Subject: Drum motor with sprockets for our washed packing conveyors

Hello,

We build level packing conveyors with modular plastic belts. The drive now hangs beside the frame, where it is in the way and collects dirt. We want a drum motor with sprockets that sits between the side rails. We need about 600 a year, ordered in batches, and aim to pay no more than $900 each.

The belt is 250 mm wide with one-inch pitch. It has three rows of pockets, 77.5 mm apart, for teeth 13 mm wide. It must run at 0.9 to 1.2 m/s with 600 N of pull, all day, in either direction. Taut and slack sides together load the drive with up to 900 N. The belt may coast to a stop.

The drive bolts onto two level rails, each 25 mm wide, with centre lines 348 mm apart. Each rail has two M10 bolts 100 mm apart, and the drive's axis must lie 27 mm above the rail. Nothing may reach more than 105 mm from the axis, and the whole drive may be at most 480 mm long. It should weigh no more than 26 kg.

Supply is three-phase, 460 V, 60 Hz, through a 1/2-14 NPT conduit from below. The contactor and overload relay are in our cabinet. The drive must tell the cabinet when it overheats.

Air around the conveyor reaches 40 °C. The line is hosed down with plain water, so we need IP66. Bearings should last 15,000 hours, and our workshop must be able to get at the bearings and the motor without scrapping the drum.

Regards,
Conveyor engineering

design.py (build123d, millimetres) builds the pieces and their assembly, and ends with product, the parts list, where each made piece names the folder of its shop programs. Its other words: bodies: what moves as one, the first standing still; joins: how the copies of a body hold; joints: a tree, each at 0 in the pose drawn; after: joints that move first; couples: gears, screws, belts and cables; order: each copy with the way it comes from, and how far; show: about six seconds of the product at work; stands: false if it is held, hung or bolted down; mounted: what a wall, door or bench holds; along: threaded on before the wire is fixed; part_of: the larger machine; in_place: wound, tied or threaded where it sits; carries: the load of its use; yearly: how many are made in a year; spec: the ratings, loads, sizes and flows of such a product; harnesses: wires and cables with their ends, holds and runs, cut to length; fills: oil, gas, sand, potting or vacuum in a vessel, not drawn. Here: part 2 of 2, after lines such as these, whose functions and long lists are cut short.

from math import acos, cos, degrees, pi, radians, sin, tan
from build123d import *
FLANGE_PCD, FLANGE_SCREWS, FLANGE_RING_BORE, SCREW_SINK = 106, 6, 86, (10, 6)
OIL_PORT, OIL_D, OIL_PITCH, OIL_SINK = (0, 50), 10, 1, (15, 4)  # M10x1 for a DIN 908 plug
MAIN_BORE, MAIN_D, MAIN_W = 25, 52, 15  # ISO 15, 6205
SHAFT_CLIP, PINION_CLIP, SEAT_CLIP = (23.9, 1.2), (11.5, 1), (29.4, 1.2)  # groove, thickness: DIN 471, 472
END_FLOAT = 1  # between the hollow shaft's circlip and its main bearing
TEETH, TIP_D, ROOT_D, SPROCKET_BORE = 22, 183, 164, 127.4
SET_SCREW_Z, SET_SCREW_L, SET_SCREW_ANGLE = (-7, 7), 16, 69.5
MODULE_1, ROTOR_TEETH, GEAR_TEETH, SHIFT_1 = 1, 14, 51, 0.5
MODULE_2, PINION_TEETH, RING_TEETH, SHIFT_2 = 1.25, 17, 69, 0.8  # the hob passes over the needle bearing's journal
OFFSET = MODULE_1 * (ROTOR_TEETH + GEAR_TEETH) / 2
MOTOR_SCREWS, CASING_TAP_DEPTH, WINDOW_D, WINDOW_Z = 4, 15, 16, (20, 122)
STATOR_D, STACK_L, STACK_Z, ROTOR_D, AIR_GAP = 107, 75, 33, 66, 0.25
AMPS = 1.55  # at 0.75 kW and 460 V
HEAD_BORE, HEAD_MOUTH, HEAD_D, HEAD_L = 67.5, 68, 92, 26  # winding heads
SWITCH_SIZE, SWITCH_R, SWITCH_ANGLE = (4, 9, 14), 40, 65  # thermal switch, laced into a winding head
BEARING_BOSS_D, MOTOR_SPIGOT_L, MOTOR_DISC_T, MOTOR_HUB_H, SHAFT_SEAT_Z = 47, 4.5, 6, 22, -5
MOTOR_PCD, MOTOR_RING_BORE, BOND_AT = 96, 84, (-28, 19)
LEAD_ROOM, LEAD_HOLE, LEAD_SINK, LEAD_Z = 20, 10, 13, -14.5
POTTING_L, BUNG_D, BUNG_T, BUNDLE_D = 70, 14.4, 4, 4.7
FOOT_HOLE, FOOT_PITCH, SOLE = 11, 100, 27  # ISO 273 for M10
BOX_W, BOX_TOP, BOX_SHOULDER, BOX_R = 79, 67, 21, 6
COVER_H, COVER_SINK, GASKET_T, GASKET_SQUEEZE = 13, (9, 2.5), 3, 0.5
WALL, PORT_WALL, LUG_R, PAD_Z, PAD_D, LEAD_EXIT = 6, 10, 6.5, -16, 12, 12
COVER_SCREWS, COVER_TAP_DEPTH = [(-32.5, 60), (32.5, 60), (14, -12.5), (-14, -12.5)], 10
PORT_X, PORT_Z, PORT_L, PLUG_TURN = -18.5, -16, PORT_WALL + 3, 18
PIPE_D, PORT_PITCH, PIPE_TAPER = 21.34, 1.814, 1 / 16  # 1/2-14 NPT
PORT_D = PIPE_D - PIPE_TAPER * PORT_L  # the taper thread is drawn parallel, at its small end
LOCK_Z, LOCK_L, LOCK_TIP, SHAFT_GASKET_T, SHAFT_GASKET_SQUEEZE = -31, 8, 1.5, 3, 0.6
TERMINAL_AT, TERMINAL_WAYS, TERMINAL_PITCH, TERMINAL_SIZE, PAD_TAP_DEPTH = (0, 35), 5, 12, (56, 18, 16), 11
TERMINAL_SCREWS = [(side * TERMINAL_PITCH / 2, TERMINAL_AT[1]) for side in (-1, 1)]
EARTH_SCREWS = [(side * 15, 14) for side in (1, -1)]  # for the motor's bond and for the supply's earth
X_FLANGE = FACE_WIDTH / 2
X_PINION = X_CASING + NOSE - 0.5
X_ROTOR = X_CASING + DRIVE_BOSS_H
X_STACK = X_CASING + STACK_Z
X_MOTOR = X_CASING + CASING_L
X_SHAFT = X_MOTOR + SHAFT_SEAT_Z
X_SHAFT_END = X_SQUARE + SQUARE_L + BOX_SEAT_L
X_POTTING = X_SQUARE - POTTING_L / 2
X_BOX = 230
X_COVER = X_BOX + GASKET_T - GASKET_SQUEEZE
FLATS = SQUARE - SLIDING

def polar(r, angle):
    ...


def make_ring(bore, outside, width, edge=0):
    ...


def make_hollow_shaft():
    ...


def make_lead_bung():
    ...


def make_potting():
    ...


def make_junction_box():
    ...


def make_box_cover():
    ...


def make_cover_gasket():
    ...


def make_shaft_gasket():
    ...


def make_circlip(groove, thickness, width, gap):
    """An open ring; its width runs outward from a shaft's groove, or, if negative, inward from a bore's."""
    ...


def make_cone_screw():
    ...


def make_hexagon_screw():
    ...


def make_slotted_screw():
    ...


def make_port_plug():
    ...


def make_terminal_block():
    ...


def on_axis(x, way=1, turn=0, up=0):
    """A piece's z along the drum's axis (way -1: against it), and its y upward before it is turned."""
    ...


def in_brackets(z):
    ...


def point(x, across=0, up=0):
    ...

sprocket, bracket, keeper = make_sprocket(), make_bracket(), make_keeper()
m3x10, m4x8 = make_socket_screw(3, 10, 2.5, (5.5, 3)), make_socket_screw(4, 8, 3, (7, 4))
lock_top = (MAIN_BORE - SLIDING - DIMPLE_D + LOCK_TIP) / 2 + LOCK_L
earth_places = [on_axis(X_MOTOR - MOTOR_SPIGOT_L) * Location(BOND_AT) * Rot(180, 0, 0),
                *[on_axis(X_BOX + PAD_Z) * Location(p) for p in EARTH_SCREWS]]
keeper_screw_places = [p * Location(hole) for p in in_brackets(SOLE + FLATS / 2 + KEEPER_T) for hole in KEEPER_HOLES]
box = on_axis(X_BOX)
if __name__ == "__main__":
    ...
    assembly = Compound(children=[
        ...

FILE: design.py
        on_axis(X_SHAFT) * make_hollow_shaft(),  # Hollow shaft-1
        on_axis(X_FLANGE - MAIN_W - END_FLOAT - SHAFT_CLIP[1]) * make_circlip(*SHAFT_CLIP, 3, 3),  # Shaft circlip-1
        on_axis(X_POTTING - BUNG_T) * make_lead_bung(),  # Lead bung-1
        on_axis(X_POTTING) * make_potting(),  # Potting-1
        on_axis(X_SHAFT_END - SHAFT_GASKET_SQUEEZE / 2) * make_shaft_gasket(),  # Shaft gasket-1
        box * make_junction_box(),  # Junction box-1
        box * Location((0, -lock_top, LOCK_Z), (90, 0, 0)) * make_cone_screw(),  # Box set screw-1
        box * Location((PORT_X, BOX_TOP + 0.5, PORT_Z), (-90, 0, PLUG_TURN)) * make_port_plug(),  # Port plug-1
        box * Pos(*TERMINAL_AT, PAD_Z) * make_terminal_block(),  # Terminal block-1
        *[box * Pos(*p, PAD_Z + 4) * m3x10 for p in TERMINAL_SCREWS],  # Block screw
        *[p * make_ring(4.3, 8, 0.5) for p in earth_places],  # Earth washer
        *[p * Pos(0, 0, 0.5) * m4x8 for p in earth_places],  # Earth screw
        on_axis(X_BOX - GASKET_SQUEEZE / 2) * make_cover_gasket(),  # Cover gasket-1
        on_axis(X_COVER) * make_box_cover(),  # Box cover-1
        *[on_axis(X_COVER + COVER_H - COVER_SINK[1]) * Location(p) * make_slotted_screw() for p in COVER_SCREWS],  # Cover screw
        *[p * bracket for p in in_brackets(0)],  # Bracket
        *[p * keeper for p in in_brackets(SOLE + FLATS / 2)],  # Keeper
        *[p * make_hexagon_screw() for p in keeper_screw_places],  # Keeper screw
    ])


def made(name, material, finish):
    return {name: {"folder": name.lower().replace(" ", "_"), "material": material, "finish": finish}}


def bought(name, what, material=None, **more):
    return {name: {"bought": what, **({"material": material} if material else {}), **more}}


def thread(d, pitch, length):
    return [{"male": True, "d": d, "pitch": pitch, "from": [0, 0, 0], "to": [0, 0, -length]}]


def copies(name, count):
    return [f"{name}-{k + 1}" for k in range(count)]


def rings(name, k=1):
    return [f"{name} bearing inner-{k}", f"{name} bearing outer-{k}"]


def put(what, way, travel):
    return {"put": [what] if isinstance(what, str) else what, "from": way, "travel": travel}


def group(name, first, *steps):
    return {"group": name, "steps": [{"put": [first]}, *steps]}


ORANGE = "#f4581e paint"
LEFT, RIGHT, ABOVE, BELOW = [-1, 0, 0], [1, 0, 0], [0, 0, 1], [0, 0, -1]
RATIO = GEAR_TEETH / ROTOR_TEETH * RING_TEETH / PINION_TEETH

product = {
    "name": "Conveyor drum motor with sprockets",
    "yearly": 600,
    "pieces": {
        **made("Shell", "structural steel S355", "blackened steel"),
        **made("Drive rod", "mild steel S235", "blackened steel"),
        **made("Sprocket", "PA6-GF30", "#f4f0e2 plastic"),  # natural colour; it bears the heat of a shell that no belt cools
        **made("Gear flange", "cast iron", ORANGE),
        **made("Service flange", "cast iron", ORANGE),
        **made("Flange ring", "structural steel S355", "steel"),
        **made("Seal adapter", "stainless steel 303", "stainless steel"),
        **made("Seal race", "stainless steel 420", "stainless steel"),
        **made("Data plate", "stainless steel 304", "stainless steel"),
        **made("Ring gear", "alloy steel 42CrMo4", "steel"),
        **made("Pinion shaft", "case-hardening steel 16MnCr5", "steel"),
        **made("Gear", "case-hardening steel 16MnCr5", "steel"),
        **made("Spacer", "free-cutting steel 11SMnPb30", "steel"),
        **made("Gear housing", "ductile iron", "cast iron"),
        **made("Stator casing", "mild steel S235", "steel"),
        **made("Stator core", "electrical steel M400-50A", "steel"),
        **made("Winding", "copper winding", "copper"),
        **made("Rotor core", "electrical steel M400-50A", "steel"),
        **made("Rotor cage", "aluminium A380", "aluminium"),
        **made("Rotor shaft", "case-hardening steel 16MnCr5", "steel"),
        **made("Motor flange", "cast iron", "cast iron"),
        **made("Motor ring", "structural steel S355", "steel"),
        **made("Hollow shaft", "mild steel S235", "steel"),
        **made("Potting", "cast epoxy", "#b0a830 plastic"),
        **made("Lead bung", "rubber NBR", "black rubber"),
        **made("Junction box", "cast iron", ORANGE),
        **made("Box cover", "cast iron", ORANGE),
        **made("Cover gasket", "rubber NBR", "black rubber"),
        **made("Shaft gasket", "rubber NBR", "black rubber"),
        **made("Bracket", "cast iron", ORANGE),
        **made("Keeper", "mild steel S235", ORANGE),
        **bought("Main bearing inner", "BEARING 6205"),
        **bought("Main bearing outer", "BEARING 6205"),
        **bought("Drive bearing inner", "BEARING 6204"),
        **bought("Drive bearing outer", "BEARING 6204"),
        **bought("Rotor bearing inner", "BEARING 6202"),
        **bought("Rotor bearing outer", "BEARING 6202"),
        **bought("Rear bearing inner", "BEARING 6001"),
        **bought("Rear bearing outer", "BEARING 6001"),
        **bought("Needle bearing inner", "needle roller bearing NKI 20/20 C3, 20x32x20", "bearing steel 100Cr6"),
        **bought("Needle bearing outer", "needle roller bearing NKI 20/20 C3, 20x32x20", "bearing steel 100Cr6"),
        # Back to back, with grease between them: one lip keeps the oil in, the other water out
        **bought("Lip seal", "radial shaft seal DIN 3760 A 30x42x6 FKM, stainless garter", "rubber FKM", finish="black rubber"),
        **bought("O-ring", "ORING 117x2.5", "rubber FKM"),
        **bought("Shell snap ring", "snap ring for a 121 bore", "spring steel", flexible=True),
        **bought("Casing snap ring", "snap ring for a 110 bore", "spring steel", flexible=True),
        **bought("Seat circlip", "circlip DIN 472 28x1.2", "spring steel", flexible=True),
        **bought("Pinion circlip", "circlip DIN 471 12x1", "spring steel", flexible=True),
        **bought("Shaft circlip", "circlip DIN 471 25x1.2", "spring steel", flexible=True),
        **bought("Disc spring", "preload disc spring 34.6x22.4x0.5", "spring steel", flexible=True),
        **bought("Key", "parallel key DIN 6885 A 5x5x14", "steel C45"),
        **bought("Spring pin", "spring pin ISO 8752 5x10", "spring steel"),
        **bought("Sprocket screw", "ISO4026 M5x16", finish="stainless steel"),  # with a nylon locking patch; all six are seated in their spots
        # Flange, casing, housing, keeper and box set screws go in with thread-locking compound
        **bought("Flange screw", "ISO4762 M5x20"),
        **bought("Casing screw", "ISO4762 M5x20"),
        **bought("Housing screw", "ISO4762 M5x16"),
        **bought("Block screw", "ISO4762 M3x10"),
        **bought("Earth screw", "ISO4762 M4x8"),
        **bought("Earth washer", "serrated lock washer DIN 6798 A 4.3", "spring steel"),
        **bought("Box set screw", "cone point set screw ISO 4027 M6x8", "steel", threads=thread(6, 1, LOCK_L - (6 - LOCK_TIP) / 2)),
        **bought("Keeper screw", "ISO4017 M8x20"),
        **bought("Cover screw", "slotted cheese head screw ISO 1207 M5x20", "steel", finish="blackened steel",
                 threads=thread(5, 0.8, 20)),
        **bought("Screw washer", "sealing washer DIN 7603 A 5x9x1", "copper", finish="copper"),
        **bought("Plug washer", "sealing washer DIN 7603 A 10x14x1", "copper", finish="copper"),
        **bought("Oil plug", "screw plug DIN 908 M10x1", "steel", threads=thread(OIL_D, OIL_PITCH, 8)),
        **bought("Port plug", "square head pipe plug 1/2 NPT", "steel", finish="black paint", threads=thread(PORT_D, PORT_PITCH, 11)),
        **bought("Terminal block", "terminal block 5-way 2.5 mm2 750 V 24 A", "PA6", finish="white plastic", grams=30),
        **bought("Thermal switch", "bimetal winding thermostat, normally closed, opens at 150 C, 250 V 2.5 A",
                 finish="white plastic", grams=2),
    },
    "bodies": {
        "frame": ["Gear housing-1"],
        "rotor": ["Rotor shaft-1", "Rotor core-1", "Rotor cage-1", "Drive bearing inner-1", "Rotor bearing inner-1"],
        "countershaft": [
            "Pinion shaft-1", "Gear-1", "Key-1", "Spacer-1", "Needle bearing inner-1", "Rear bearing inner-1", "Pinion circlip-1"],
        "drum": [
            "Shell-1", "Drive rod-1", *copies("Sprocket", 3), *copies("Sprocket screw", 6), "Gear flange-1", "Data plate-1",
            "Ring gear-1", "Spring pin-1", "Service flange-1", "O-ring-1", "Shell snap ring-1", "Flange ring-1",
            *copies("Screw washer", FLANGE_SCREWS), *copies("Flange screw", FLANGE_SCREWS), "Plug washer-1", "Oil plug-1",
            *copies("Main bearing outer", 2), *copies("Lip seal", 4), *copies("Seal adapter", 2)],
    },
    "joins": [
        ["Drive rod-1", "Shell-1", "weld"],  # TIG stitches in the flares under the rod
        ["Gear flange-1", "Shell-1", "press"],  # sealed with retaining compound
        ["Ring gear-1", "Gear flange-1", "press"],
        ["Data plate-1", "Gear flange-1", "glue"],
        ["Spring pin-1", "Gear flange-1", "press"],
        *[[f"{name}-{k}", flange, "press"] for k, flange in ((1, "Gear flange-1"), (2, "Service flange-1"))
          for name in ("Main bearing outer", "Lip seal", "Seal adapter")],
        ["Lip seal-3", "Seal adapter-1", "press"],
        ["Lip seal-4", "Seal adapter-2", "press"],
        ["Seal race-1", "Gear housing-1", "press"],
        ["Seal race-2", "Hollow shaft-1", "press"],
        ["Needle bearing outer-1", "Gear housing-1", "press"],
        ["Needle bearing inner-1", "Pinion shaft-1", "press"],
        ["Rear bearing inner-1", "Pinion shaft-1", "press"],
        ["Stator core-1", "Stator casing-1", "press"],
        ["Winding-1", "Stator core-1", "glue"],  # impregnating varnish
        ["Thermal switch-1", "Winding-1", "glue"],  # laced in before the varnish
        ["Rotor cage-1", "Rotor core-1", "overmould"],  # die cast into the core
        ["Rotor shaft-1", "Rotor core-1", "press"],
        *[[ring, "Rotor shaft-1", "press"] for ring in ("Drive bearing inner-1", "Rotor bearing inner-1")],
        ["Hollow shaft-1", "Motor flange-1", "press"],
        ["Lead bung-1", "Hollow shaft-1", "press"],
        ["Potting-1", "Hollow shaft-1", "glue"],
    ],
    "joints": [
        {"name": name, "type": "hinge", "on": "frame", "moves": name, "at": at, "axis": RIGHT}
        for name, at in (("rotor", point(X_ROTOR)), ("countershaft", point(X_PINION, up=OFFSET)), ("drum", point(0)))
    ],
    "couples": [
        {"follows": "countershaft", "drive": "rotor", "ratio": -ROTOR_TEETH / GEAR_TEETH, "between": ["Gear-1", "Rotor shaft-1"]},
        {"follows": "drum", "drive": "countershaft", "ratio": PINION_TEETH / RING_TEETH, "between": ["Ring gear-1", "Pinion shaft-1"]},
    ],
    "order": [
        group("pinion", "Pinion shaft-1", put(rings("Needle"), RIGHT, 60), put("Key-1", ABOVE, 15)),
        group("stator", "Stator core-1", {"put": ["Winding-1"], "in_place": "wound"}, put("Thermal switch-1", RIGHT, 20),
              put("Stator casing-1", LEFT, 170)),
        group("rotor", "Rotor core-1", put("Rotor cage-1", RIGHT, 95), put("Rotor shaft-1", RIGHT, 170),
              put(rings("Drive"), LEFT, 50), put(rings("Rotor"), RIGHT, 20)),
        group("end shield", "Motor flange-1", put("Hollow shaft-1", RIGHT, 35), put("Shaft circlip-1", RIGHT, 90),
              put("Earth washer-1", LEFT, 40), put("Earth screw-1", LEFT, 45), put("Disc spring-1", LEFT, 20)),
        group("drive", "Gear housing-1", put(rings("Rear"), LEFT, 130), put("Seat circlip-1", LEFT, 130),
              put("Spacer-1", LEFT, 130), put("Gear-1", ABOVE, 60), put("@pinion", LEFT, 135), put("Pinion circlip-1", RIGHT, 20),
              put("@stator", RIGHT, 20), put(copies("Housing screw", MOTOR_SCREWS), LEFT, 25), put("@rotor", RIGHT, 205),
              put("Motor ring-1", RIGHT, 20), put("Casing snap ring-1", RIGHT, 15), put("@end shield", RIGHT, 45),
              # Both squares lie in the slots of one jig while these screws are tightened; flange and ring turn to suit
              put(copies("Casing screw", MOTOR_SCREWS), RIGHT, 25),
              # The bung slides down the leads onto the step in the bore; with the shaft upright, it dams the resin
              put("Lead bung-1", RIGHT, 95), {"put": ["Potting-1"], "in_place": "poured"}),
        group("gear end", "Gear flange-1", put(rings("Main", 1), RIGHT, 45), put("Spring pin-1", ABOVE, 15),
              put("Ring gear-1", RIGHT, 25), put("Data plate-1", LEFT, 20)),
        group("service end", "Service flange-1", put(rings("Main", 2), LEFT, 20), put("O-ring-1", LEFT, 15)),
        group("left seal", "Seal adapter-1", put("Lip seal-3", RIGHT, 10)),
        group("right seal", "Seal adapter-2", put("Lip seal-4", LEFT, 10)),
        {"put": ["Shell-1"]},
        put("Drive rod-1", [0, *polar(-1, SET_SCREW_ANGLE)], 20),
        put("@gear end", LEFT, 40),
        put("@drive", RIGHT, 340),
        put("Flange ring-1", RIGHT, 100),
        put("Shell snap ring-1", RIGHT, 100),
        put("@service end", RIGHT, 90),
        put(copies("Screw washer", FLANGE_SCREWS), RIGHT, 20),
        put(copies("Flange screw", FLANGE_SCREWS), RIGHT, 30),
        *[put(what, LEFT, 45) for what in ("Seal race-1", "Lip seal-1", "@left seal")],
        *[put(what, RIGHT, 70) for what in ("Seal race-2", "Lip seal-2", "@right seal", "Plug washer-1", "Oil plug-1")],
        put(copies("Sprocket", 3), LEFT, 290),
        put(copies("Sprocket screw", 6), [0, *polar(1, SET_SCREW_ANGLE)], 30),
        put("Shaft gasket-1", RIGHT, 10),
        put("Junction box-1", RIGHT, 30),
        put("Box set screw-1", BELOW, 15),
        *[put(what, RIGHT, 30) for what in (
            "Terminal block-1", copies("Block screw", 2), "Earth washer-2", "Earth screw-2", "Earth washer-3", "Earth screw-3",
            "Cover gasket-1", "Box cover-1", copies("Cover screw", 4))],
        put("Port plug-1", ABOVE, 20),
        put(copies("Bracket", 2), ABOVE, 80),
        put(copies("Keeper", 2), BELOW, 60),
        put(copies("Keeper screw", 4), BELOW, 30),
    ],
    "harnesses": [{  # fuses, overload relay and the contactor that the thermal switch drops are in the conveyor's cabinet
        "name": "Motor leads",
        "after": "Casing snap ring-1",
        "ends": {
            "coil": {"on": "Winding-1", "by": "lead", "at": point(X_STACK + STACK_L + HEAD_L, 0, 38),
                     "out": RIGHT, "row": [0, 1, 0], "pitch": 2},
            "thermal": {"on": "Thermal switch-1", "by": "lead", "at": point(X_STACK + STACK_L + HEAD_L, *polar(SWITCH_R, SWITCH_ANGLE)),
                        "out": RIGHT, "row": [0, *polar(1, SWITCH_ANGLE - 90)], "pitch": 2},
            "bond": {"on": "Earth screw-1", "by": "ring M4", "at": point(X_MOTOR - MOTOR_SPIGOT_L, *BOND_AT),
                     "out": [0, *polar(1, 50)], "row": LEFT},
            "block": {"on": "Terminal block-1", "by": "ferrule",
                      "at": point(X_BOX + PAD_Z + TERMINAL_SIZE[2] / 2, TERMINAL_AT[0], TERMINAL_AT[1] - TERMINAL_SIZE[1] / 2),
                      "out": BELOW, "row": [0, 1, 0], "pitch": TERMINAL_PITCH, "after": "Block screw-2", "fitted_in_place": True},
            "earth": {"on": "Earth screw-2", "by": "ring M4", "at": point(X_BOX + PAD_Z, *EARTH_SCREWS[0]),
                      "out": BELOW, "row": RIGHT, "after": "Earth screw-2", "fitted_in_place": True},
        },
        "holds": {
            "fork": {"at": point(X_MOTOR + LEAD_Z, 0, BEARING_BOSS_D / 2), "along": BELOW},
            "sleeve end": {"at": point(X_SHAFT + 10), "along": RIGHT},
            "oil side": {"by": "Lead bung-1", "at": point(X_POTTING - BUNG_T / 2), "along": RIGHT},
            "box side": {"by": "Potting-1", "at": point(X_POTTING + POTTING_L - 1), "along": RIGHT},
        },
        "runs": [["coil", 20, "fork"], ["thermal", 26, "fork"], ["bond", 26, "fork"],
                 {"via": ["fork", 39, "sleeve end"], "cover": "white sleeve"},  # varnished glass braid
                 ["sleeve end", 14, "oil side", POTTING_L + 1, "box side", 48, "block"], ["box side", 45, "earth"]],
        "wires": [
            ["U", "coil.1", "block.1", "AWG18 PTFE black", AMPS],
            ["V", "coil.2", "block.2", "AWG18 PTFE red", AMPS],
            ["W", "coil.3", "block.3", "AWG18 PTFE blue", AMPS],
            ["T1", "thermal.1", "block.4", "AWG20 PTFE white 600 V", 0.5],
            ["T2", "thermal.2", "block.5", "AWG20 PTFE white 600 V", 0.5],
            ["PE", "bond.1", "earth.1", "AWG18 PTFE green-yellow"],
        ],
    }],
    "show": [{"move": {"rotor": 360 * RATIO}, "seconds": 6, "steady": True}],
    "carries": [{"on": copies("Sprocket", 3), "newtons": 1000, "way": [0, 1, 0]}],  # belt pull and slack side
    "fills": [{"in": "Shell-1", "of": "mineral oil", "litres": 0.45}],  # grade 150, filled before the oil plug goes in
    "stands": False,
    "mounted": copies("Bracket", 2),
    "part_of": "modular belt conveyor",
    "spec": {
        "volts": 460, "watts": 750, "ip": 66, "size": [434, TIP_D, TIP_D], "grams": 23000,
        "mates": [["Bracket-1", "holes 100"], ["Bracket-2", "holes 100"], ["Junction box-1", "1/2 NPT"],
                  ["Gear housing-1", "shaft seat 6205"], ["Hollow shaft-1", "shaft seat 6205"], ["Gear-1", "keyed hub 16"],
                  ["Gear flange-1", "housing seat 6205"], ["Service flange-1", "housing seat 6205"]],
        "loads": [{"joint": "drum", "newton_metres": 60}, {"in": "Shell-1", "bar": 0.3}],
        "work": [{"drive": "rotor", "by": "motor", "out": "drum", "travel": 360 / RATIO, "newtons": 58000, "rated": 4200}],
    },
}
